**Background**
We supply handling components to machine builders, who fit them to robot arms and transfer units. They need a three-jaw pneumatic parallel gripper that centres round parts, held either from outside or in a bore. It must accept their existing adapter plates, fingers, switches and air fittings.

**Goals**
- Stroke: 6 mm a jaw.
- Grip at 0.5 MPa, opening: 227 N a jaw at the finger face, 164 N at 60 mm above it. Closing: at least 180 N at the face.
- Payload: 3.47 kg at the face, gripped in a bore, with friction 0.2 and a safety factor of four.
- Repeatability: 0.02 mm.
- Duty: 40 cycles a minute, with at least 500,000 cycles between greasings.

**Constraints**
- Air: 0.1 to 0.7 MPa, without oil. The host supplies the valve, flow controls and any pressure holding.
- Clean, dry halls, 0 to 60 °C.
- Without fingers: inside 95 mm diameter with the jaws open, 62 mm tall, at most 650 g.
- Mounting: three M5 screws on a 62 mm circle, fitted from the finger side or from behind (10 mm of thread); a 52 mm spigot 1.5 mm high; a 4 mm pin on the same circle, 22.5° from a front-fitted screw.
- Fingers: 10 mm wide locating groove, two M5 screws 14 mm apart with 10 mm of thread, and a 4 mm cross key midway.
- M5 air fittings with a 4 mm stud.
- Customers' magnetic switches, for lengthwise grooves 6.4 mm wide and 4 mm high inside, with a 5 mm mouth.
- Volume: 1,500 a year. Manufactured cost aim: €120.

The maker is a general precision engineering firm with machining, grinding, sheet work and assembly. It buys castings, mouldings, forgings, profiles, heat treatment, coatings and standard parts outside.

---

**From grip force to mechanism**

1. **Load cases.** Three jaws at 227 N need 681 N together. At 0.7 MPa the forces grow by 1.4, to 318 N at the finger face and 230 N at 60 mm. The second case governs the guides: 230 N × 73 mm to the middle of the jaw's foot is 16.8 N·m.

2. **One wedge drives all three jaws, both ways.** A piston lifts a plunger with three sloping hooks. Each hook runs in a sloping T-groove in its jaw, so the jaws stay centred and are pulled as well as pushed.
   - A plain cone with return springs has fewer undercuts, but it drives one way only, and the springs take force from the grip.
   - Bell cranks have less friction. For 6 mm at ±15° of swing, an arm is 6 / (2 sin 15°) = 11.6 mm long. That puts the pivots in the wall between jaws and cylinder, which must then grow. They also add three levers and three pins to the cost.

3. **Ramp angle and bore are chosen together.** The ramps lie 41° from the axis, so 6 mm of jaw travel takes 6 / tan 41° = 6.9 mm of piston travel. A 50 mm bore gives 982 N at 0.5 MPa. With greased friction of 0.15 (8.5°), a jaw gets 982/3 × (1/tan 49.5° − 0.15) = 230 N.
   - At 45° the same sum gives 193 N, which is too little.
   - At 30° a 40 mm bore would do. But the stroke becomes 10.4 mm, and both wedge and piston need the extra 3.5 mm. The gripper is then about 62 mm tall, with nothing left for tolerance.
   - The 62 mm bolt circle sets the body's width anyway, so the 50 mm bore costs no diameter. Away from the air ports, the thinnest wall around the cylinder, beside a mounting hole, is 2.75 mm: 0.7 × 25.5 / 2.75 = 6.5 MPa.

4. **Hooks sized for closing.** A closing hook bears on 3.4 × 6.75 = 23 mm². At 0.7 MPa it carries 1,267 / 3 / sin 41° = 644 N, or 28 MPa; if one jaw takes the whole thrust, 84 MPa. Jaws and wedge are hardened C45. The grooves are milled with 0.06 mm of play on each face and left as hardened, since grinding inside a T-groove is costly. The price is 0.12 / cos 41° = 0.16 mm of backlash at the jaw. With 6.9 mm of piston travel the jaws would be driven only 6 − 0.16 = 5.84 mm, so the piston travels 0.3 mm more, 7.2 mm.

**Guiding long fingers in a short body**

5. **Steel jaws slide directly in the hard-anodised body.** Roller guides would cut friction but add races and rollers for three jaws. Each foot is 17.8 mm wide, and about 25 mm of it stays guided when open. The finger moment and the piston's lift press the body's lips, 6.5 mm wide together, with 16,800 × 6 / (6.5 × 25²) + 458 / (6.5 × 25) = 28 MPa at the end. The thinnest lip, 3.45 mm under the cover recess, bends to at most 28 × 3.3 × 2.1 × 6 / 3.45² = 98 MPa. Fatigue at the slot's sharp root is still to be worked out; it may need a radius.

6. **The plunger has no bush.** Its 13.95 mm stem runs in the coated dividing wall, which saves a piece and a pressing step. If an off-centre part loads only one jaw at 0.7 MPa, the side force is 1,375 / tan 41° = 1.58 kN. If the 3.6 mm land above the seal takes it, that is 31 MPa; with the jaws shut, the 1.2 mm land below the seal takes part and may see more. The hook pushes 8 mm or more above the upper land's middle, so tipping adds to this. The load stays open: the pressures must be worked out, and the guide lengthened or bushed if the coat can't bear them; wear needs testing. The stem takes 8% of the closing area.

**Keeping the cylinder short**

7. **Parts nest.** The stem seal sits in a boss under the wall, and the magnet carrier is hollowed to pass over it, with 0.4 mm left at full stroke. Its floor is 1.2 mm thick; 1.5 mm would leave only 0.1 mm. The low bolt head sinks into the end cover. Open, the carrier stops on the wall; closed, the piston stops on the end cover. There are no cushions: at an estimated 70 mm/s, about 0.24 kg of moving parts hold 0.5 × 0.24 × 0.07² = 0.0006 J; fingers add to that.

8. **A retaining ring closes the cylinder.** Cover screws would compete for space with the mounting holes and the 52 mm recess. The ring's groove starts 2 mm from the face, less than the standard's 4.5 mm. Air pushes with 0.7 × 2,043 mm² = 1.43 kN, which shears the lip with 1,430 / (π × 55 × 2) = 4 MPa.

9. **Seals meet no edges.** Two 20° cones lead into the bore. The lower port opens into a 51 mm seat, so the piston's quad ring passes the hole unsqueezed. All seals are nitrile.

**Switches, air and grease**

10. **The switch grooves come with the extrusion.** Four undercut grooves a body would be 6,000 milling passes a year; the cost aim favours a die. They fill two sectors between the jaws, and both air ports share the third. A ring magnet moves 7.2 mm with the piston. The gripper has no wiring.

11. **The magnet is glued elastically.** At 60 °C the aluminium hub is 31 × 23×10⁻⁶ × 40 = 0.03 mm wider and the magnet hardly at all. Rigid glue would stretch the brittle ring, so a 0.5 mm elastic bead holds it.

12. **Grease stays at the hooks.** Pockets below the arms store lithium grease. The top cover comes off for regreasing without opening the cylinder.

**Making**
- Body, 6061-T6: sawn from the extrusion, turned, milled, hard anodised.
- Jaws, C45: milled from flat bar, hardened, ground on the open guide faces, nickel plated.
- Wedge plunger, C45: turned, milled, hardened, ground on stem and open ramps, blackened.
- Carrier, piston and end cover, 6061-T6: turned from bar in two chuckings.
- Top cover, 5052-H32: laser cut, countersunk, anodised.
- Bought: magnet, quad ring, three O-rings, retaining ring, M6 low-head bolt, three M3 screws.

**Assembly**
1. Grease the slots, hooks, stem, bore and seals; fit the stem O-ring from below.
2. Slide in the jaws and leave them 10.1 ± 0.5 mm out from shut.
3. Push the wedge down. Its hooks drop in front of the jaws' noses, and their slope draws the jaws shut.
4. Screw on the top cover, which backs the wedge, and turn the gripper over.
5. Fit the carrier with its bonded magnet, then the piston with its seals. Tighten the bolt to 4.5 N·m with thread locker.
6. Fit the end cover and retaining ring; test for leaks, stroke and force.

**Against the brief**
- Stroke 6 mm: met at nominal sizes; less the hooks' backlash, the jaws are driven 7.2 × tan 41° − 0.16 = 6.10 mm. The stroke, the 0.4 mm over the boss and the wedge's 0.2 mm under the top cover are to be checked with all tolerances.
- Opening grip, 227 N and 164 N: to be tested. The 230 N worked at the face leaves about 1%, before seal drag. If the drag takes more, 40° ramps would give 240 N for 0.25 mm more piston travel, by which the cylinder and the wedge's space must each grow, since only 0.2 mm is free under the top cover; the 164 N, with its tilting friction, has yet to be worked.
- Closing grip, 180 N: to be tested; 905/3 × 0.703 = 212 N worked.
- Payload 3.47 kg: to be tested with the grip, since 3 × 227 × 0.2 / (4 × 9.81) = 3.47 kg. Held from outside, the same rule gives about 3.2 kg.
- Repeatability 0.02 mm: to be tested. The grip takes up the backlash on one side, but not the stem's 0.05 mm or more of play, which can shift the centre: work out that shift, and close the fit if it is too large.
- 40 cycles a minute: to be tested. Travel takes about 0.2 s of each 1.5 s.
- 500,000 cycles between greasings: to be tested; a million is the aim.
- Air: strength is worked at 0.7 MPa; starting at 0.1 MPa is to be tested, as is how long the seals' first grease lasts in oil-free air.
- 0 to 60 °C: to be tested.
- Size: met, 84 of 95 mm diameter with the jaws open, 55 of 62 mm tall.
- Mass: met, 567 of 650 g.
- Mounting, finger, port and switch sizes: met, with three 5.5 mm holes and three M5 threads 10 mm deep on the 62 mm circle, a 52 mm recess 2 mm deep, a 4 mm pin hole at 22.5°; jaws 9.98 mm wide, M5 threads 14 mm apart and 10 mm deep, a 4 mm key slot midway; 4.5 mm of port thread for the 4 mm stud; grooves 6.4 × 4 mm with a 5 mm mouth. Switching through 8.3 mm between magnet and groove floor is to be tested.
- €120 at 1,500 a year: not costed; piece times and quotes are needed before release. The extrusion, the bushless stem, the unground T-grooves and the retaining ring serve it.

The grip ends when pressure is lost, and the part may fall on someone. Our manual therefore requires a pilot-operated check valve at each air port, supplied by the host, with a way to vent the air it traps; the hold on a full payload with the air cut is to be tested.

Trade-offs I accept: hard stops rely on the host's flow controls; the jaws have no wipers, so the gripper suits clean halls only; and 0.75 mm of wall separates the retaining-ring groove from the mounting holes.

design.py (build123d, millimetres) builds the pieces and their assembly, and ends with product, the parts list, where each made piece names the folder of its shop programs. Its other words: bodies: what moves as one, the first standing still; joins: how the copies of a body hold; joints: a tree, each at 0 in the pose drawn; flexible: thin and springy; stops: copies that meet at the end of a range; loops: pins that close a linkage; order: each copy with the way it comes from, and how far; show: about six seconds of the product at work; stands: false if it is held, hung or bolted down; mounted: what a wall, door or bench holds; along: threaded on before the wire is fixed; part_of: the larger machine; yearly: how many are made in a year; spec: the ratings, loads, sizes and flows of such a product; aside: pushed off its place meanwhile; drives: what moves each axis; tools: tool points with their payload.

FILE: design.py
"""Three-jaw pneumatic centring gripper: 50 mm bore, double acting, 6 mm of stroke a jaw."""

import math

from build123d import *


# ---- Layout. Heights are from the mounting face; the jaws stand closed.
JAW_ANGLES = (270, 30, 150)
BOLT_ANGLES = tuple((a + 60) % 360 for a in JAW_ANGLES)  # mounting bolts and cover screws lie between the jaws
PORT_SIDE = BOLT_ANGLES[2]  # the sector with the air ports; the other two carry the switch grooves
JAW_STROKE = 6
RAMP_ANGLE = 41  # from the piston's axis
RAMP_SLOPE = math.tan(math.radians(RAMP_ANGLE))
PISTON_STROKE = JAW_STROKE / RAMP_SLOPE + 0.3  # the extra makes up for the hooks' play, which takes 0.16 from the jaws' travel
EDGE = 0.3  # broken edges and small lead-ins
LEAD = 0.5  # lead-in of bores, spigots and guides
DRILL_POINT = 140

# ---- Threads, ISO 261 coarse: diameter, pitch
M3, M5, M6 = (3, 0.5), (5, 0.8), (6, 1)
M5_RUN_OUT = 1.5  # a blind M5 is tapped so far past its full thread, for the tap's lead, and drilled as far again

# ---- Body, outside
BODY_D, BODY_H = 70, 52
HEAD_D, HEAD_Z, CONE_Z = 75, 35.5, 33
RIM_CHAMFER = 1.4
BOLT_CIRCLE, BOLT_HOLE_D = 62, 5.5  # ISO 273 clearance for M5
POCKET_W, POCKET_DEPTH = 9.5, 12  # takes an ISO 4762 M5 head
SWITCH_SPREAD = 22  # degrees to each side of a mounting bolt
SWITCH_ANGLES = tuple(a + side * SWITCH_SPREAD for a in BOLT_ANGLES[:2] for side in (-1, 1))
SWITCH_FLOOR_R, SWITCH_W, SWITCH_H, SWITCH_MOUTH = 28.3, 6.4, 4, 5
SWITCH_CORNER = 0.3  # the extrusion die's radius
PORT_SPREAD = 20
PORTS = {"open": (PORT_SIDE + PORT_SPREAD, 9), "close": (PORT_SIDE - PORT_SPREAD, 29)}  # angle, height; M5 to ISO 16030
PORT_FACE_D, PORT_FACE_R = 10.5, 34.5
PORT_FULL_THREAD, PORT_ORIFICE_D = 4.5, 1.5  # takes a fitting's 4 mm stud
PORT_THREAD, PORT_DRILL = PORT_FULL_THREAD + M5_RUN_OUT, PORT_FULL_THREAD + 2 * M5_RUN_OUT
FLAT_ANGLE, FLAT_R, FLAT_H = PORT_SIDE - 180, 34.4, 29.5

# ---- Body, mounting face
BASE_FULL_THREAD = 10  # a mounting screw may go in so far
BASE_THREAD, BASE_DRILL = BASE_FULL_THREAD + M5_RUN_OUT, BASE_FULL_THREAD + 2 * M5_RUN_OUT
PIN_ANGLE, PIN_D, PIN_DEPTH = PORT_SIDE - 22.5, 4, 4  # 4 H9 for an ISO 2338 pin
PIN_SLOT_L = 5  # opposite the pin hole
SPIGOT_D, SPIGOT_DEPTH = 52, 2  # 52 H9 centring recess

# ---- Body, cylinder
BORE_D = 50
SEAT_D, SEAT_Z, SEAT_TOP_Z = 51, 4.5, 10  # the end cover's seat takes the opening port, so the quad ring passes that hole unsqueezed
SEAL_SLOPE = math.tan(math.radians(20))  # two cones, with no ledge, lead the seals from the recess to the seat and on into the bore
BOSS_D, BOSS_Z = 22, 25.8  # holds the stem seal and lengthens the stem's guide
ROOF_D, ROOF_Z = 49, 30.5  # underside of the dividing wall
STEM_BORE_D = 14  # H8 once coated; it guides the stem from the boss up to the jaws' floor, at the top on three pads between the arms
STEM_GROOVE_D, STEM_GROOVE_Z, STEM_GROOVE_W = 17.3, 27.3, 2.6  # squeezes its 2 mm cord by 16%

# ---- Body, jaw guides
SLOT_Z, SLOT_W, SLOT_H, SLOT_NECK = 37.5, 18.2, 9.05, 10.05  # with room for the hard anodising
WELL_D = STEM_BORE_D + 2 * LEAD  # lets the wedge in
ARM_POCKET_W, ARM_POCKET_R, ARM_POCKET_Z = 9, 16, 33.5  # to the centre of its round end; it holds the grease that the hook dips into
RECESS_D = 40

# ---- Retaining ring, DIN 472 52 x 2
CLIP_T, CLIP_LUG, CLIP_B, CLIP_HOLE, CLIP_GAP = 2, 6.7, 4.7, 2.5, 7.6
CLIP_GROOVE_D, CLIP_GROOVE_W = 55, 2.15  # 2 from the mouth, under the standard's 4.5: 1.4 kN shears that lip with 4 MPa

# ---- Top cover and its DIN 7991 M3 x 8 screws
COVER_D = 39.6
COVER_T = 2
COVER_Z = BODY_H - COVER_T
NOTCH_W, NOTCH_R, NOTCH_CORNER = 10.5, 10.5, 0.5
SCREW_CIRCLE, SCREW_SINK_D, SCREW_HEAD_D, SCREW_KEY = 31, 6.4, 6, 2
SCREW_L, SCREW_SOCKET, SCREW_HOLE_D = 8, 1.2, 3.4
SCREW_THREAD, SCREW_DRILL = 7, 8.5

# ---- Jaw: x from the gripper's axis when closed, z from its sole
JAW_OUT, JAW_H = 35, 17.5
JAW_W = 9.98  # 10 h9, locates the finger
FOOT_W, FOOT_H = 17.8, 8.98
PAD_L, PAD_CORNER, PAD_EDGE = 24, 0.5, 0.2
PAD_MID = JAW_OUT - PAD_L / 2
KEY_W, KEY_DEPTH = 4, 2  # 4 H9, locates the finger along the stroke
FINGER_PITCH = 14  # two M5 finger screws
FINGER_FULL_THREAD = 10  # a finger screw may go in so far
FINGER_THREAD, FINGER_DRILL = FINGER_FULL_THREAD + M5_RUN_OUT, FINGER_FULL_THREAD + 2 * M5_RUN_OUT
FINGER_HOLES = (PAD_MID - FINGER_PITCH / 2, PAD_MID + FINGER_PITCH / 2)
JAW_IN = 3.5  # the toe of the foot
NOSE_IN, NOSE_H = 6, 12.2  # the nose passes under the top cover, and stands back so that the T-groove is open from above
MITRE_X = JAW_IN + (FOOT_W - JAW_W) / 2 * math.tan(math.radians(30))  # three feet meet at 120 degrees

# ---- Wedge hook: a T on each arm, in a T-groove of the jaw; depths are square to the ramp
RAMP_R, RAMP_Z = 11, 42.6  # the upper edge of the ramps
HOOK_W, HOOK_T, WEB_W = 7.6, 3, 3.8
HOOK_GAP = 4  # groove behind the hook
HOOK_PLAY, HOOK_SIDE_PLAY = 0.06, 0.2  # on each face: the groove is milled to size and left as hardened
LIP_T = 3.6
HOOK_LEAD, HOOK_LEAD_SLOPE = 1, math.tan(math.radians(30))  # the hook's tip tapers and the slot between the lips flares over this length
HOOKING = 10.1  # with a jaw drawn out so far, give or take 0.5, the falling hook passes its nose and lands behind its lips

# ---- End cover
END_Z, END_TOP_Z = SPIGOT_DEPTH + CLIP_T, 9.5  # air and piston both press it onto the retaining ring
END_PLAY = 0.15  # under the body's first cone, which keeps it from sliding inward; so the ring always finds its groove
END_FLANGE_D, END_PLUG_D = SPIGOT_D - 0.15, SEAT_D - 0.1
END_GROOVE_D, END_GROOVE_Z, END_GROOVE_W = 48.6, 5.9, 2  # squeezes its 1.5 mm cord by 20%
END_RIM_D, END_RIM_Z = 46, 8.5  # the step lets the opening air in
END_RECESS_D, END_RECESS_Z = 13, 6  # clears the bolt's head

# ---- Piston: z from its stop collar
PISTON_Z = END_TOP_Z
PISTON_D, PISTON_H = 49.85, 7.5
COLLAR_D, COLLAR_H = 24, 0.5
QUAD_GROOVE_D, QUAD_GROOVE_Z, QUAD_GROOVE_W = 45.6, 2.35, 3.3  # squeezes the quad ring by 16%
BOLT_SEAT_D, BOLT_SEAT_Z, BOLT_CLEAR_D = 10.5, 1, 6.6  # for DIN 7984 M6; too small for the spigot, so the piston seats one way up only
SOCKET_D, SOCKET_Z = 11, 3.9
SOCKET_GAP = 0.2  # under the spigot's end, so that the bolt clamps piston and carrier against the stem's shoulder
SOCKET_GROOVE_D, SOCKET_GROOVE_Z, SOCKET_GROOVE_W = 13.3, 4.5, 2  # squeezes its 1.5 mm cord by 22%

# ---- Magnet and its carrier: z from the piston's top
CARRIER_Z = PISTON_Z + PISTON_H
CARRIER_D, CARRIER_H = 40, ROOF_Z - PISTON_STROKE - CARRIER_Z  # its top is the open stop
CARRIER_HUB_D, CARRIER_HUB_H = 31.8, 3.2  # holds the magnet against the flange, clear of the piston and of the stop's load
CARRIER_PILOT_H = 1  # only this band under the flange centres the magnet, and it stays dry
CARRIER_CUP_D, CARRIER_FLOOR = 23, 1.2  # passes over the body's boss
MAGNET_D, MAGNET_BORE, MAGNET_T = 40, 32, 3
BOND_GAP = 0.5  # below its pilot the hub is relieved for a bead of elastic adhesive, which gives as the warm aluminium grows
CARRIER_BOND_D = MAGNET_BORE - 2 * BOND_GAP

# ---- Wedge plunger: z from the underside of its head
WEDGE_Z = ARM_POCKET_Z + 0.5
WEDGE_D, WEDGE_H = 31, RAMP_Z - WEDGE_Z  # over the arm tips, which are short enough to drop past the jaws' noses
STEM_D, STEM_L = 13.95, WEDGE_Z - CARRIER_Z - CARRIER_FLOOR
STEM_LEAD, STEM_LEAD_H = 0.45, 0.8  # 30 degree lead-in for the stem seal
TIP_D, TIP_L = 10.95, WEDGE_Z - STEM_L - PISTON_Z - SOCKET_Z - SOCKET_GAP  # the spigot through the carrier and into the piston
TIP_THREAD, TIP_DRILL = 11, 14
ARM_ANGLES = tuple((a - JAW_ANGLES[0]) % 360 for a in JAW_ANGLES)
CORE_D, ARM_ROOT_R = 13, 3.5  # the milled core stays clear of the stem's guide

# ---- Bought parts
BOLT_L, BOLT_HEAD_D, BOLT_HEAD_H, BOLT_KEY, BOLT_SOCKET = 12, 10, 4, 4, 3  # DIN 7984 M6 x 12
STEM_RING, TIP_RING, END_RING = (13.5, 2), (10.5, 1.5), (48.5, 1.5)  # bore, cord
QUAD_CORD = 2.62  # AS568-132, bore 44.12: it sits stretched by 3% in its groove

UP = (Align.CENTER, Align.CENTER, Align.MIN)
DOWN = (Align.CENTER, Align.CENTER, Align.MAX)
FROM_LEFT = (Align.MIN, Align.CENTER)


def polar(radius, angle, z=0):
    return Vector(radius * math.cos(math.radians(angle)), radius * math.sin(math.radians(angle)), z)


def around(angles, radius=0, z=0):
    """Places about the axis, each with its x pointing outward."""
    return [Location(polar(radius, a, z), (0, 0, a)) for a in angles]


def half_section(points):
    """The face that a turned piece is revolved from; points are (radius, z)."""
    with BuildSketch(Plane.XZ) as section:
        with BuildLine():
            Polyline(*points, close=True)
        make_face()
    return section.sketch


def point_length(d):
    return d / 2 / math.tan(math.radians(DRILL_POINT / 2))


def tapped_hole(thread, depth, drilled):
    """A countersunk blind thread, from z = 0 downward."""
    r, core = thread[0] / 2, (thread[0] - thread[1]) / 2
    with BuildPart() as hole:
        revolve(half_section([(0, 0), (r + EDGE, 0), (r, -EDGE), (r, -depth), (core, -depth), (core, -drilled), (0, -drilled - point_length(2 * core))]), Axis.Z)
    return hole.part


def ramp_plane(base_z):
    """The ramp in a piece whose origin lies at base_z: x runs down the slope, z points at the jaw."""
    s, c = math.sin(math.radians(RAMP_ANGLE)), math.cos(math.radians(RAMP_ANGLE))
    return Plane(origin=(RAMP_R, 0, RAMP_Z - base_z), x_dir=(s, 0, -c), z_dir=(c, 0, s))


# Half sections of the turned pieces, (radius, z)
BODY_OUTSIDE = [(BODY_D / 2 - LEAD, 0), (BODY_D / 2, LEAD), (BODY_D / 2, CONE_Z), (HEAD_D / 2, HEAD_Z), (HEAD_D / 2, BODY_H - RIM_CHAMFER), (HEAD_D / 2 - RIM_CHAMFER, BODY_H)]
BODY_WELL = [(RECESS_D / 2 + EDGE, BODY_H), (RECESS_D / 2, BODY_H - EDGE), (RECESS_D / 2, COVER_Z), (WELL_D / 2, COVER_Z), (WELL_D / 2, SLOT_Z), (STEM_BORE_D / 2, SLOT_Z - LEAD)]
BODY_RECESS = [(SPIGOT_D / 2 + EDGE, 0), (SPIGOT_D / 2, EDGE), (SPIGOT_D / 2, SEAT_Z)]
BODY_CYLINDER = [(SEAT_D / 2, SEAT_Z + (SPIGOT_D - SEAT_D) / 2 / SEAL_SLOPE), (SEAT_D / 2, SEAT_TOP_Z), (BORE_D / 2, SEAT_TOP_Z + (SEAT_D - BORE_D) / 2 / SEAL_SLOPE), (BORE_D / 2, BOSS_Z)]
BODY_BORE = [*BODY_RECESS, *BODY_CYLINDER, (STEM_BORE_D / 2 + EDGE, BOSS_Z), (STEM_BORE_D / 2, BOSS_Z + EDGE)]


def ring_groove(outer_d, inner_d, z, width):
    return half_section([(inner_d / 2, z), (outer_d / 2, z), (outer_d / 2, z + width), (inner_d / 2, z + width)])


def switch_groove():
    """One groove's section, along +x; the mouth runs out past the extrusion's rim."""
    with BuildSketch() as groove:
        with Locations((SWITCH_FLOOR_R, 0)):
            Rectangle(SWITCH_H, SWITCH_W, align=FROM_LEFT)
            Rectangle(HEAD_D / 4, SWITCH_MOUTH, align=FROM_LEFT)
        fillet(groove.vertices().filter_by_position(Axis.X, 0, HEAD_D / 2), SWITCH_CORNER)
    return groove.sketch


def both_sides(points):
    """An outline from the half of it that lies on one side of the x axis."""
    return [*[(x, -y) for x, y in points], *points[::-1]]


def rim_at(y):
    """How far out a wall that stands y off a jaw's middle meets the rim."""
    return math.sqrt((HEAD_D / 2) ** 2 - y**2)


def jaw_guide():
    """One T-slot, along +x from the axis, with a lead-in all round its mouth."""
    rim, flare = HEAD_D / 2, 4 * LEAD
    foot, neck = [both_sides([(0, y), (rim_at(y) - LEAD, y), (rim_at(y) - LEAD + flare, y + flare)]) for y in (SLOT_W / 2, SLOT_NECK / 2)]
    with BuildPart() as guide:
        with BuildSketch(Plane.XY.offset(-flare)):
            Polygon(*foot, align=None)
        extrude(amount=SLOT_H + 2 * flare)
        revolve(half_section([(0, 0), (rim - LEAD, 0), (rim - LEAD + flare, -flare), (rim - LEAD + flare, SLOT_H + flare), (rim - LEAD, SLOT_H), (0, SLOT_H)]), Axis.Z, mode=Mode.INTERSECT)
        with BuildSketch():
            Polygon(*neck, align=None)
        extrude(amount=BODY_H - SLOT_Z)
        # the lips are chamfered to clear what the grinding wheel leaves in the root of the jaw's neck
        with BuildSketch(Plane.YZ):
            with Locations((0, SLOT_H)):
                Trapezoid(SLOT_NECK + 2 * EDGE, EDGE, 45, align=(Align.CENTER, Align.MIN))
        extrude(amount=rim)
    return guide.part


def make_body():
    base_thread = tapped_hole(M5, BASE_THREAD, BASE_DRILL)
    screw_thread = tapped_hole(M3, SCREW_THREAD, SCREW_DRILL)
    port_thread = tapped_hole(M5, PORT_THREAD, PORT_DRILL)
    groove, guide = switch_groove(), jaw_guide()
    with BuildPart() as body:
        revolve(half_section(BODY_OUTSIDE + BODY_WELL + BODY_BORE[::-1]), Axis.Z)
        revolve(ring_groove(CLIP_GROOVE_D, BORE_D, SPIGOT_DEPTH, CLIP_GROOVE_W), Axis.Z, mode=Mode.SUBTRACT)
        revolve(ring_groove(STEM_GROOVE_D, 0, STEM_GROOVE_Z, STEM_GROOVE_W), Axis.Z, mode=Mode.SUBTRACT)
        revolve(ring_groove(ROOF_D, BOSS_D, BOSS_Z, ROOF_Z - BOSS_Z), Axis.Z, mode=Mode.SUBTRACT)
        # flat on the barrel, with a 45 degree run-out
        with BuildSketch(Plane.XZ.rotated((0, 0, FLAT_ANGLE))):
            Polygon((FLAT_R, 0), (BODY_D / 2 + 1, 0), (BODY_D / 2 + 1, FLAT_H + BODY_D / 2 + 1 - FLAT_R), (FLAT_R, FLAT_H), align=None)
        extrude(amount=BODY_D / 4, both=True, mode=Mode.SUBTRACT)
        # switch grooves
        with BuildSketch():
            with Locations(*around(SWITCH_ANGLES)):
                add(groove)
        extrude(amount=BODY_H, mode=Mode.SUBTRACT)
        # jaw guides, and the pockets that the wedge's arms sink into
        with Locations(*around(JAW_ANGLES, z=SLOT_Z)):
            add(guide, mode=Mode.SUBTRACT)
        with BuildSketch(Plane.XY.offset(ARM_POCKET_Z)):
            with Locations(*around(JAW_ANGLES, ARM_POCKET_R / 2)):
                SlotCenterToCenter(ARM_POCKET_R, ARM_POCKET_W)
        extrude(amount=SLOT_Z - ARM_POCKET_Z, mode=Mode.SUBTRACT)
        # mounting bolts
        with BuildSketch(Plane.XY.offset(BODY_H)):
            with Locations(*around(BOLT_ANGLES, BOLT_CIRCLE / 2)):
                Circle(POCKET_W / 2)
                Rectangle(POCKET_W, POCKET_W, align=FROM_LEFT)
        extrude(amount=-POCKET_DEPTH, mode=Mode.SUBTRACT)
        with Locations(*around(BOLT_ANGLES, BOLT_CIRCLE / 2, BODY_H - POCKET_DEPTH)):
            CounterSinkHole(BOLT_HOLE_D / 2, BOLT_HOLE_D / 2 + LEAD, counter_sink_angle=90)
        with Locations(*around(BOLT_ANGLES, SCREW_CIRCLE / 2, COVER_Z)):
            add(screw_thread, mode=Mode.SUBTRACT)
        # mounting face
        with Locations(*around(JAW_ANGLES, BOLT_CIRCLE / 2)):
            add(base_thread, rotation=(180, 0, 0), mode=Mode.SUBTRACT)
        with BuildSketch():
            with Locations(*around([PIN_ANGLE], BOLT_CIRCLE / 2)):
                Circle(PIN_D / 2)
            with Locations(*around([PIN_ANGLE + 180], BOLT_CIRCLE / 2)):
                SlotOverall(PIN_SLOT_L, PIN_D)
        extrude(amount=PIN_DEPTH, mode=Mode.SUBTRACT)
        chamfer(body.edges(Select.LAST).group_by(Axis.Z)[0], EDGE)
        # air ports
        for angle, z in PORTS.values():
            with Locations(Plane(origin=polar(PORT_FACE_R, angle, z), z_dir=polar(1, angle))):
                Cylinder(PORT_FACE_D / 2, PORT_FACE_D, align=UP, mode=Mode.SUBTRACT)
                add(port_thread, mode=Mode.SUBTRACT)
                Cylinder(PORT_ORIFICE_D / 2, PORT_FACE_R - ROOF_D / 2 + 1, align=DOWN, mode=Mode.SUBTRACT)
    return body.part


FOOT_PLAN = both_sides([(JAW_IN, JAW_W / 2), (MITRE_X, FOOT_W / 2), (JAW_OUT, FOOT_W / 2)])
NOSE_PLAN = both_sides([(NOSE_IN, JAW_W / 2 - LEAD), (NOSE_IN + LEAD, JAW_W / 2), (PAD_MID, JAW_W / 2)])
# Along the ramp from its upper edge: where the lips begin, and where the hook's back ends
LIP_END = ramp_plane(SLOT_Z).to_local_coords(Vector(JAW_IN, 0, FOOT_H - LEAD)).X
HOOK_END = WEDGE_H / math.cos(math.radians(RAMP_ANGLE)) - HOOK_T * RAMP_SLOPE
LIP_FLARE = [(LIP_END + HOOK_LEAD - run, WEB_W / 2 + HOOK_SIDE_PLAY + run * HOOK_LEAD_SLOPE) for run in (0, 2 * HOOK_LEAD)]
HOOK_TAPER = [(HOOK_END - HOOK_LEAD + run, HOOK_W / 2 - run * HOOK_LEAD_SLOPE) for run in (-HOOK_LEAD, 2 * HOOK_LEAD)]


def make_jaw():
    finger_thread = tapped_hole(M5, FINGER_THREAD, FINGER_DRILL)
    ramp = ramp_plane(SLOT_Z)
    with BuildPart() as jaw:
        # foot, with a lead-in on its toe and mitres
        with BuildSketch():
            Polygon(*FOOT_PLAN, align=None)
        extrude(amount=FOOT_H)
        chamfer(jaw.edges().group_by(Axis.Z)[-1].filter_by_position(Axis.X, 0, MITRE_X), LEAD)
        chamfer(jaw.edges().filter_by(Axis.X), EDGE)
        # nose and pad
        with BuildSketch():
            Polygon(*NOSE_PLAN, align=None)
        extrude(amount=NOSE_H)
        with BuildSketch():
            with Locations((PAD_MID, 0)):
                RectangleRounded(PAD_L, JAW_W, PAD_CORNER)
        extrude(amount=JAW_H)
        # finger face
        with Locations((PAD_MID, 0, JAW_H)):
            Box(KEY_W, FOOT_W, KEY_DEPTH, align=DOWN, mode=Mode.SUBTRACT)
        chamfer(jaw.edges().group_by(Axis.Z)[-1], PAD_EDGE)
        with Locations(*[(x, 0, JAW_H) for x in FINGER_HOLES]):
            add(finger_thread, mode=Mode.SUBTRACT)
        # sloping T-groove, flared where the web comes in
        with Locations(ramp.offset(HOOK_PLAY)):
            Box(2 * JAW_OUT, HOOK_W + 2 * HOOK_SIDE_PLAY, HOOK_T + 2 * HOOK_PLAY, align=DOWN, mode=Mode.SUBTRACT)
        with BuildSketch(ramp):
            Polygon(*both_sides([*LIP_FLARE[::-1], (JAW_OUT, WEB_W / 2 + HOOK_SIDE_PLAY)]), align=None)
        extrude(amount=-JAW_H, mode=Mode.SUBTRACT)
        # the back of the lips, which also leads the sole into its slot
        split(bisect_by=ramp.offset(-HOOK_T - LIP_T), keep=Keep.TOP)
    return jaw.part


WEDGE_STEM = [(TIP_D / 2 - LEAD, -STEM_L - TIP_L), (TIP_D / 2, -STEM_L - TIP_L + LEAD), (TIP_D / 2, -STEM_L), (STEM_D / 2 - STEM_LEAD, -STEM_L), (STEM_D / 2, -STEM_L + STEM_LEAD_H), (STEM_D / 2, 0)]
WEDGE_HEAD = [(WEDGE_D / 2 - EDGE, 0), (WEDGE_D / 2, EDGE), (WEDGE_D / 2, WEDGE_H)]


def make_wedge():
    bolt_thread = tapped_hole(M6, TIP_THREAD, TIP_DRILL)
    ramps = [place * ramp_plane(WEDGE_Z).location for place in around(ARM_ANGLES)]
    with BuildPart() as wedge:
        revolve(half_section([(0, -STEM_L - TIP_L), *WEDGE_STEM, *WEDGE_HEAD, (0, WEDGE_H)]), Axis.Z)
        # three arms on a round core
        with BuildSketch(Plane.XY.offset(WEDGE_H)) as waste:
            Circle(WEDGE_D * 2)
            Circle(CORE_D / 2, mode=Mode.SUBTRACT)
            with Locations(*around(ARM_ANGLES)):
                Rectangle(WEDGE_D, HOOK_W, align=FROM_LEFT, mode=Mode.SUBTRACT)
            fillet(waste.vertices().filter_by(lambda v: Vector(v).length < STEM_D), ARM_ROOT_R)
        extrude(amount=-WEDGE_H - EDGE, mode=Mode.SUBTRACT)
        # ramps, and the grooves that leave a hook on a web
        with Locations(*ramps):
            Box(WEDGE_D, 2 * HOOK_W, WEDGE_H, align=UP, mode=Mode.SUBTRACT)
            with Locations(*[(0, side * (WEB_W + STEM_D) / 2, -HOOK_T) for side in (-1, 1)]):
                Box(WEDGE_D, STEM_D, HOOK_GAP, align=DOWN, mode=Mode.SUBTRACT)
        # lead-in on both sides of each hook's tip
        with BuildSketch(*ramps):
            Polygon(*HOOK_TAPER, (HOOK_TAPER[1][0], HOOK_TAPER[0][1]), align=None)
            mirror(about=Plane.XZ)
        extrude(amount=-HOOK_T, mode=Mode.SUBTRACT)
        with Locations((0, 0, -STEM_L - TIP_L)):
            add(bolt_thread, rotation=(180, 0, 0), mode=Mode.SUBTRACT)
    return wedge.part


PISTON_OUTSIDE = [(COLLAR_D / 2, 0), (COLLAR_D / 2, COLLAR_H), (PISTON_D / 2 - LEAD, COLLAR_H), (PISTON_D / 2, COLLAR_H + LEAD), (PISTON_D / 2, PISTON_H - LEAD), (PISTON_D / 2 - LEAD, PISTON_H)]
PISTON_SOCKET = [(SOCKET_D / 2 + EDGE, PISTON_H), (SOCKET_D / 2, PISTON_H - EDGE), (SOCKET_D / 2, SOCKET_Z), (BOLT_CLEAR_D / 2, SOCKET_Z)]
PISTON_SEAT = [(BOLT_SEAT_D / 2 + EDGE, 0), (BOLT_SEAT_D / 2, EDGE), (BOLT_SEAT_D / 2, BOLT_SEAT_Z), (BOLT_CLEAR_D / 2, BOLT_SEAT_Z)]


def make_piston():
    with BuildPart() as piston:
        revolve(half_section(PISTON_OUTSIDE + PISTON_SOCKET + PISTON_SEAT[::-1]), Axis.Z)
        revolve(ring_groove(BORE_D, QUAD_GROOVE_D, QUAD_GROOVE_Z, QUAD_GROOVE_W), Axis.Z, mode=Mode.SUBTRACT)
        revolve(ring_groove(SOCKET_GROOVE_D, 0, SOCKET_GROOVE_Z, SOCKET_GROOVE_W), Axis.Z, mode=Mode.SUBTRACT)
    return piston.part


CARRIER_PILOT_Z = CARRIER_HUB_H - CARRIER_PILOT_H
CARRIER_BOND_H = CARRIER_PILOT_Z - (CARRIER_HUB_D - CARRIER_BOND_D) / 2  # a 45 degree cone leads the magnet from the relief onto the pilot
CARRIER_HUB = [(CARRIER_BOND_D / 2 - EDGE, 0), (CARRIER_BOND_D / 2, EDGE), (CARRIER_BOND_D / 2, CARRIER_BOND_H), (CARRIER_HUB_D / 2, CARRIER_PILOT_Z), (CARRIER_HUB_D / 2, CARRIER_HUB_H)]
CARRIER_OUTSIDE = [*CARRIER_HUB, (CARRIER_D / 2, CARRIER_HUB_H), (CARRIER_D / 2, CARRIER_H - EDGE), (CARRIER_D / 2 - EDGE, CARRIER_H)]
CARRIER_CUP = [(CARRIER_CUP_D / 2 + LEAD, CARRIER_H), (CARRIER_CUP_D / 2, CARRIER_H - LEAD), (CARRIER_CUP_D / 2, CARRIER_FLOOR), (SOCKET_D / 2 + EDGE, CARRIER_FLOOR), (SOCKET_D / 2, CARRIER_FLOOR - EDGE), (SOCKET_D / 2, 0)]


def make_carrier():
    with BuildPart() as carrier:
        revolve(half_section(CARRIER_OUTSIDE + CARRIER_CUP), Axis.Z)
    return carrier.part


END_H = END_TOP_Z - END_Z
END_CONE = [(d / 2, SEAT_Z - END_PLAY + (SPIGOT_D - d) / 2 / SEAL_SLOPE) for d in (END_FLANGE_D, END_PLUG_D)]
END_OUTSIDE = [(r, z - END_Z) for r, z in [(END_FLANGE_D / 2 - EDGE, END_Z), (END_FLANGE_D / 2, END_Z + EDGE), *END_CONE,
                                            (END_PLUG_D / 2, END_RIM_Z - EDGE), (END_PLUG_D / 2 - EDGE, END_RIM_Z), (END_RIM_D / 2, END_RIM_Z), (END_RIM_D / 2, END_TOP_Z)]]
END_RECESS = [(END_RECESS_D / 2 + EDGE, END_H), (END_RECESS_D / 2, END_H - EDGE), (END_RECESS_D / 2, END_RECESS_Z - END_Z), (0, END_RECESS_Z - END_Z)]


def make_end_cover():
    with BuildPart() as cover:
        revolve(half_section([(0, 0), *END_OUTSIDE, *END_RECESS]), Axis.Z)
        revolve(ring_groove(SEAT_D, END_GROOVE_D, END_GROOVE_Z - END_Z, END_GROOVE_W), Axis.Z, mode=Mode.SUBTRACT)
    return cover.part


def make_top_cover():
    with BuildPart() as cover:
        with BuildSketch() as outline:
            Circle(COVER_D / 2)
            with Locations(*around(JAW_ANGLES, NOTCH_R)):
                Rectangle(COVER_D, NOTCH_W, align=FROM_LEFT, mode=Mode.SUBTRACT)
            fillet(outline.vertices().filter_by(lambda v: Vector(v).length < COVER_D / 2 - 1), NOTCH_CORNER)
        extrude(amount=COVER_T)
        chamfer(cover.edges().group_by(Axis.Z)[-1].filter_by(GeomType.CIRCLE).group_by(SortBy.RADIUS)[-1], EDGE)
        with Locations(*around(BOLT_ANGLES, SCREW_CIRCLE / 2, COVER_T)):
            CounterSinkHole(SCREW_HOLE_D / 2, SCREW_SINK_D / 2, counter_sink_angle=90)
    return cover.part


def make_cover_screw():
    r, head, rim = M3[0] / 2, SCREW_HEAD_D / 2, (SCREW_SINK_D - SCREW_HEAD_D) / 2
    with BuildPart() as screw:
        revolve(half_section([(0, 0), (head, 0), (head, -rim), (r, -rim - head + r), (r, -SCREW_L + EDGE), (r - EDGE, -SCREW_L), (0, -SCREW_L)]), Axis.Z)
        with BuildSketch():
            RegularPolygon(SCREW_KEY / 2, 6, major_radius=False)
        extrude(amount=-SCREW_SOCKET, mode=Mode.SUBTRACT)
    return screw.part


def make_piston_bolt():
    with BuildPart() as bolt:
        Cylinder(BOLT_HEAD_D / 2, BOLT_HEAD_H, align=UP)
        Cylinder(M6[0] / 2, BOLT_L, align=DOWN)
        chamfer(bolt.edges().group_by(Axis.Z)[0] + bolt.edges().group_by(Axis.Z)[-1], LEAD)
        with BuildSketch(Plane.XY.offset(BOLT_HEAD_H)):
            RegularPolygon(BOLT_KEY / 2, 6, major_radius=False)
        extrude(amount=-BOLT_SOCKET, mode=Mode.SUBTRACT)
    return bolt.part


def make_o_ring(bore, cord):
    with BuildPart() as ring:
        Torus((bore + cord) / 2, cord / 2)
    return ring.part


def make_quad_ring():
    lobe = QUAD_CORD / 5
    with BuildPart() as ring:
        with BuildSketch(Plane.XZ):
            with Locations(((QUAD_GROOVE_D + BORE_D) / 4, 0)):
                Rectangle(QUAD_CORD - lobe, QUAD_CORD - lobe)
                with GridLocations(QUAD_CORD - 2 * lobe, QUAD_CORD - 2 * lobe, 2, 2):
                    Circle(lobe)
        revolve(axis=Axis.Z)
    return ring.part


def make_magnet():
    with BuildPart() as magnet:
        Cylinder(MAGNET_D / 2, MAGNET_T, align=UP)
        Hole(MAGNET_BORE / 2)
    return magnet.part


def make_retaining_ring():
    outer = CLIP_GROOVE_D / 2  # it presses on the groove's floor
    reach, across = outer - CLIP_LUG + CLIP_HOLE, CLIP_GAP / 2 + CLIP_HOLE  # a plier hole from the middle of the ring, and of the gap
    turn = math.asin(across / reach)
    with BuildPart() as ring:
        with BuildSketch() as flat:
            Circle(outer + CLIP_B)
            with Locations((0, -0.2 * CLIP_B)):
                Circle(outer - 0.8 * CLIP_B, mode=Mode.SUBTRACT)  # off centre: the ring thins towards its lugs
            with Locations(Location((0, 0, 0), (0, 0, math.degrees(turn)))):
                with Locations((-CLIP_GAP / 4, -outer)):
                    Rectangle(2 * CLIP_HOLE + CLIP_GAP / 2, 2 * CLIP_LUG)
            mirror(about=Plane.YZ)
            Circle(outer, mode=Mode.INTERSECT)
            Rectangle(CLIP_GAP, 2 * outer, align=(Align.CENTER, Align.MAX), mode=Mode.SUBTRACT)
            fillet(flat.vertices(), 0.2 * CLIP_B)
            with Locations(*[(side * across, -reach * math.cos(turn)) for side in (-1, 1)]):
                Circle(CLIP_HOLE / 2, mode=Mode.SUBTRACT)  # for the pliers
        extrude(amount=CLIP_T)
    return ring.part


if __name__ == "__main__":
    jaw, screw = make_jaw(), make_cover_screw()
    assembly = Compound(children=[
        Location((0, 0, 0)) * make_body(),  # Body-1
        *[place * jaw for place in around(JAW_ANGLES, z=SLOT_Z)],  # Jaw
        Location((0, 0, WEDGE_Z), (0, 0, JAW_ANGLES[0])) * make_wedge(),  # Wedge plunger-1
        Location((0, 0, CARRIER_Z)) * make_carrier(),  # Magnet carrier-1
        Location((0, 0, CARRIER_Z + CARRIER_HUB_H - MAGNET_T)) * make_magnet(),  # Magnet-1
        Location((0, 0, PISTON_Z)) * make_piston(),  # Piston-1
        Location((0, 0, PISTON_Z + BOLT_SEAT_Z), (180, 0, 0)) * make_piston_bolt(),  # Piston bolt-1
        Location((0, 0, PISTON_Z + QUAD_GROOVE_Z + QUAD_GROOVE_W / 2)) * make_quad_ring(),  # Quad ring-1
        Location((0, 0, PISTON_Z + SOCKET_GROOVE_Z + SOCKET_GROOVE_W / 2)) * make_o_ring(*TIP_RING),  # Piston O-ring-1
        Location((0, 0, STEM_GROOVE_Z + STEM_GROOVE_W / 2)) * make_o_ring(*STEM_RING),  # Stem O-ring-1
        Location((0, 0, END_Z)) * make_end_cover(),  # End cover-1
        Location((0, 0, END_GROOVE_Z + END_GROOVE_W / 2)) * make_o_ring(*END_RING),  # Cover O-ring-1
        Location((0, 0, SPIGOT_DEPTH)) * make_retaining_ring(),  # Retaining ring-1
        Location((0, 0, COVER_Z)) * make_top_cover(),  # Top cover-1
        *[place * screw for place in around(BOLT_ANGLES, SCREW_CIRCLE / 2, BODY_H)],  # Cover screw
    ])

JAWS = {f"jaw {k}": (f"Jaw-{k}", angle) for k, angle in enumerate(JAW_ANGLES, 1)}
HOOK_Z = (SLOT_Z + RAMP_Z) / 2  # the middle of a hook's bearing length
HOOK_R = RAMP_R + (RAMP_Z - HOOK_Z) * RAMP_SLOPE - HOOK_T / 2 / math.cos(math.radians(RAMP_ANGLE))
WORKING_MPA, HIGHEST_MPA = 0.5, 0.7
OPENING_AREA, CLOSING_AREA = math.pi / 4 * BORE_D**2, math.pi / 4 * (BORE_D**2 - STEM_BORE_D**2)
OPENING_GRIP, FAR_GRIP = 227, 164  # newtons a jaw at the working pressure: at the pad, and at the end of the longest finger
LONGEST_FINGER = 60

product = {
    "name": "Three-jaw pneumatic parallel gripper, 50 mm bore",
    "yearly": 1500,
    "part_of": "robot arm",
    "stands": False,
    "mounted": ["Body-1"],
    "pieces": {
        "Body": {"folder": "body", "material": "aluminium 6061-T6", "finish": "#1e1e1c hard anodised"},
        "Jaw": {"folder": "jaw", "material": "steel C45", "finish": "nickel"},
        "Wedge plunger": {"folder": "wedge", "material": "steel C45", "finish": "blackened steel"},
        "Magnet carrier": {"folder": "carrier", "material": "aluminium 6061-T6", "finish": "aluminium"},
        "Piston": {"folder": "piston", "material": "aluminium 6061-T6", "finish": "aluminium"},
        "End cover": {"folder": "end_cover", "material": "aluminium 6061-T6", "finish": "aluminium"},
        "Top cover": {"folder": "top_cover", "material": "aluminium 5052-H32", "finish": "#e0443c anodised"},
        "Cover screw": {"bought": "countersunk socket screw DIN 7991 M3x8 A2", "material": "stainless steel 304", "finish": "stainless steel",
                        "threads": [{"male": True, "d": M3[0], "pitch": M3[1], "from": [0, 0, (M3[0] - SCREW_SINK_D) / 2], "to": [0, 0, -SCREW_L]}]},
        "Piston bolt": {"bought": "low-head socket screw DIN 7984 M6x12 A2", "material": "stainless steel 304", "finish": "stainless steel",
                        "threads": [{"male": True, "d": M6[0], "pitch": M6[1], "from": [0, 0, 0], "to": [0, 0, -BOLT_L]}]},
        "Magnet": {"bought": "ring magnet 40 x 32 x 3, magnetised along, neodymium", "material": "neodymium magnet", "finish": "nickel", "grams": 10},
        "Quad ring": {"bought": "quad ring AS568-132, 44.12 x 2.62, NBR 70", "material": "rubber NBR", "finish": "black rubber"},
        "Stem O-ring": {"bought": "ORING %gx%g" % STEM_RING, "material": "rubber NBR"},
        "Piston O-ring": {"bought": "ORING %gx%g" % TIP_RING, "material": "rubber NBR"},
        "Cover O-ring": {"bought": "ORING %gx%g" % END_RING, "material": "rubber NBR"},
        "Retaining ring": {"bought": "bore circlip DIN 472 52 x 2, groove 55 x 2.15", "material": "stainless spring steel 301", "finish": "stainless steel", "grams": 8.8, "flexible": True},
    },
    "bodies": {
        "body": ["Body-1"],
        "piston": ["Piston-1", "Wedge plunger-1", "Magnet carrier-1", "Magnet-1", "Piston bolt-1", "Quad ring-1", "Piston O-ring-1"],
        **{name: [copy] for name, (copy, _) in JAWS.items()},
    },
    "joins": [
        ["Retaining ring-1", "Body-1", "snap"],  # pliers close it, and it springs into its groove
        # elastic polyurethane adhesive, Shore A 40, run into the hub's relief once the magnet is seated; pilot and flange stay dry
        ["Magnet-1", "Magnet carrier-1", "glue"],  # so that the stops don't knock the brittle ring about
        # medium-strength thread locker: 4.5 N m on the piston bolt, 0.6 N m on the cover screws
        ["Piston bolt-1", "Wedge plunger-1", "glue"],
        *[[f"Cover screw-{k}", "Body-1", "glue"] for k in (1, 2, 3)],
    ],
    "joints": [
        {"name": "piston", "type": "slide", "on": "body", "moves": "piston", "at": [0, 0, STEM_GROOVE_Z], "axis": [0, 0, 1], "range": [0, PISTON_STROKE]},
        *[{"name": name, "type": "slide", "on": "body", "moves": name, "at": polar(PAD_MID, angle, SLOT_Z + FOOT_H / 2), "axis": polar(1, angle), "range": [0, PISTON_STROKE * RAMP_SLOPE]}
          for name, (_, angle) in JAWS.items()],
    ],
    # no pins: each flat hook of the wedge slides in the sloping T-groove of its jaw
    "loops": [{"between": [name, "piston"], "type": "slot", "at": polar(HOOK_R, angle, HOOK_Z), "axis": polar(1, angle + 90), "along": polar(RAMP_SLOPE, angle, -1).normalized()}
              for name, (_, angle) in JAWS.items()],
    "stops": [
        {"joint": "piston", "at": 0, "between": ["Piston-1", "End cover-1"]},
        {"joint": "piston", "at": PISTON_STROKE, "between": ["Magnet carrier-1", "Body-1"]},
    ],
    # Supply: air at 0.1 to 0.7 MPa from the host's 5/2 valve; the lower port opens the jaws, the upper one closes them.
    # There is no electric rail, board or cable: the magnet works the user's switches in the four grooves.
    # Rated and peak are the closing thrust at 0.5 and 0.7 MPa; opening gives 8% more. The speed is an estimate: the host's flow controls set it.
    "drives": [{"joint": "piston", "by": ["Body-1", "Piston-1"], "rated": round(WORKING_MPA * CLOSING_AREA), "peak": round(HIGHEST_MPA * CLOSING_AREA), "speed": 70, "brake": False}],
    # the three jaws share the payload, by friction on the user's fingers
    "tools": [{"on": "Jaw-1", "at": [0, 0, SLOT_Z + JAW_H], "payload_kg": 3.47}],
    # Grease: lithium soap, NLGI 2, fit for NBR. 1.5 g goes on the T-slots, T-grooves and hooks and into the three arm pockets, 0.5 g on the bore, stem and seals.
    # The rated grip counts on it (friction 0.15). The air needs no oil; the hooks are greased again under the top cover every million cycles.
    "order": [
        {"put": ["Body-1"]},
        {"put": ["Stem O-ring-1"], "from": [0, 0, -1], "travel": 35},
        # each greased jaw is left drawn out by HOOKING, where the grease holds it
        *[{"put": [copy], "from": polar(1, angle), "travel": 40} for copy, angle in JAWS.values()],
        # one straight push: the stem finds its guide, the hooks drop in front of the noses onto the lips, and their slope draws the jaws shut
        {"put": ["Wedge plunger-1"], "from": [0, 0, 1], "travel": 45, "aside": {copy: polar(HOOKING, angle) for copy, angle in JAWS.values()}},
        {"put": ["Top cover-1"], "from": [0, 0, 1], "travel": 15},
        {"put": ["Cover screw-1", "Cover screw-2", "Cover screw-3"], "from": [0, 0, 1], "travel": 15},
        # the gripper is turned over: the top cover backs the wedge, and the spigot pilots first the carrier, then the piston
        {"group": "magnet set", "steps": [{"put": ["Magnet carrier-1"]}, {"put": ["Magnet-1"], "from": [0, 0, -1], "travel": 10}]},
        {"put": ["@magnet set"], "from": [0, 0, -1], "travel": 35},
        {"group": "piston set", "steps": [
            {"put": ["Piston-1"]},
            {"put": ["Quad ring-1"], "from": [0, 0, -1], "travel": 10},
            {"put": ["Piston O-ring-1"], "from": [0, 0, 1], "travel": 10},
        ]},
        {"put": ["@piston set"], "from": [0, 0, -1], "travel": 35},
        {"put": ["Piston bolt-1"], "from": [0, 0, -1], "travel": 35},
        {"group": "end plug", "steps": [{"put": ["End cover-1"]}, {"put": ["Cover O-ring-1"], "from": [0, 0, 1], "travel": 10}]},
        {"put": ["@end plug"], "from": [0, 0, -1], "travel": 20},
        {"put": ["Retaining ring-1"], "from": [0, 0, -1], "travel": 12},
    ],
    "show": [
        {"move": {"piston": PISTON_STROKE}, "seconds": 1.2},
        {"move": {"piston": 0}, "seconds": 1.2},
        {"move": {"piston": PISTON_STROKE}, "seconds": 0.75},
        {"move": {"piston": 0}, "seconds": 0.75},
        {"move": {"piston": PISTON_STROKE}, "seconds": 0.75},
        {"move": {"piston": 0}, "seconds": 0.75},
    ],
    "spec": {
        "grams": 567,
        "celsius": [0, 60],
        "size": [HEAD_D, HEAD_D, SLOT_Z + JAW_H],
        "mates": [["Body-1", "PCD 62"], ["Body-1", "M5"], ["Jaw-1", "M5"]],
        # the piston drives all three jaws at once: their forces are taken together on one
        "work": [{"drive": "piston", "by": "fluid", "out": "jaw 1", "travel": JAW_STROKE, "newtons": len(JAWS) * OPENING_GRIP, "rated": round(WORKING_MPA * OPENING_AREA)}],
        "loads": [{"in": "Body-1", "bar": 10 * HIGHEST_MPA},
                  *[{"on": copy, "newtons": round(grip * HIGHEST_MPA / WORKING_MPA), "way": polar(-1, angle), "at": polar(PAD_MID, angle, SLOT_Z + JAW_H + finger)}
                    for copy, angle in JAWS.values() for grip, finger in ((OPENING_GRIP, 0), (FAR_GRIP, LONGEST_FINGER))]],
        "flows": [{"of": "air", "bar": 10 * HIGHEST_MPA, "in": polar(PORT_FACE_R - 2, *PORTS[port]), "out": polar(BORE_D / 2 - 1.5, PORT_SIDE + 180, z), "bore": 1.2}
                  for port, z in (("open", PISTON_Z), ("close", CARRIER_Z + CARRIER_H))],
    },
}
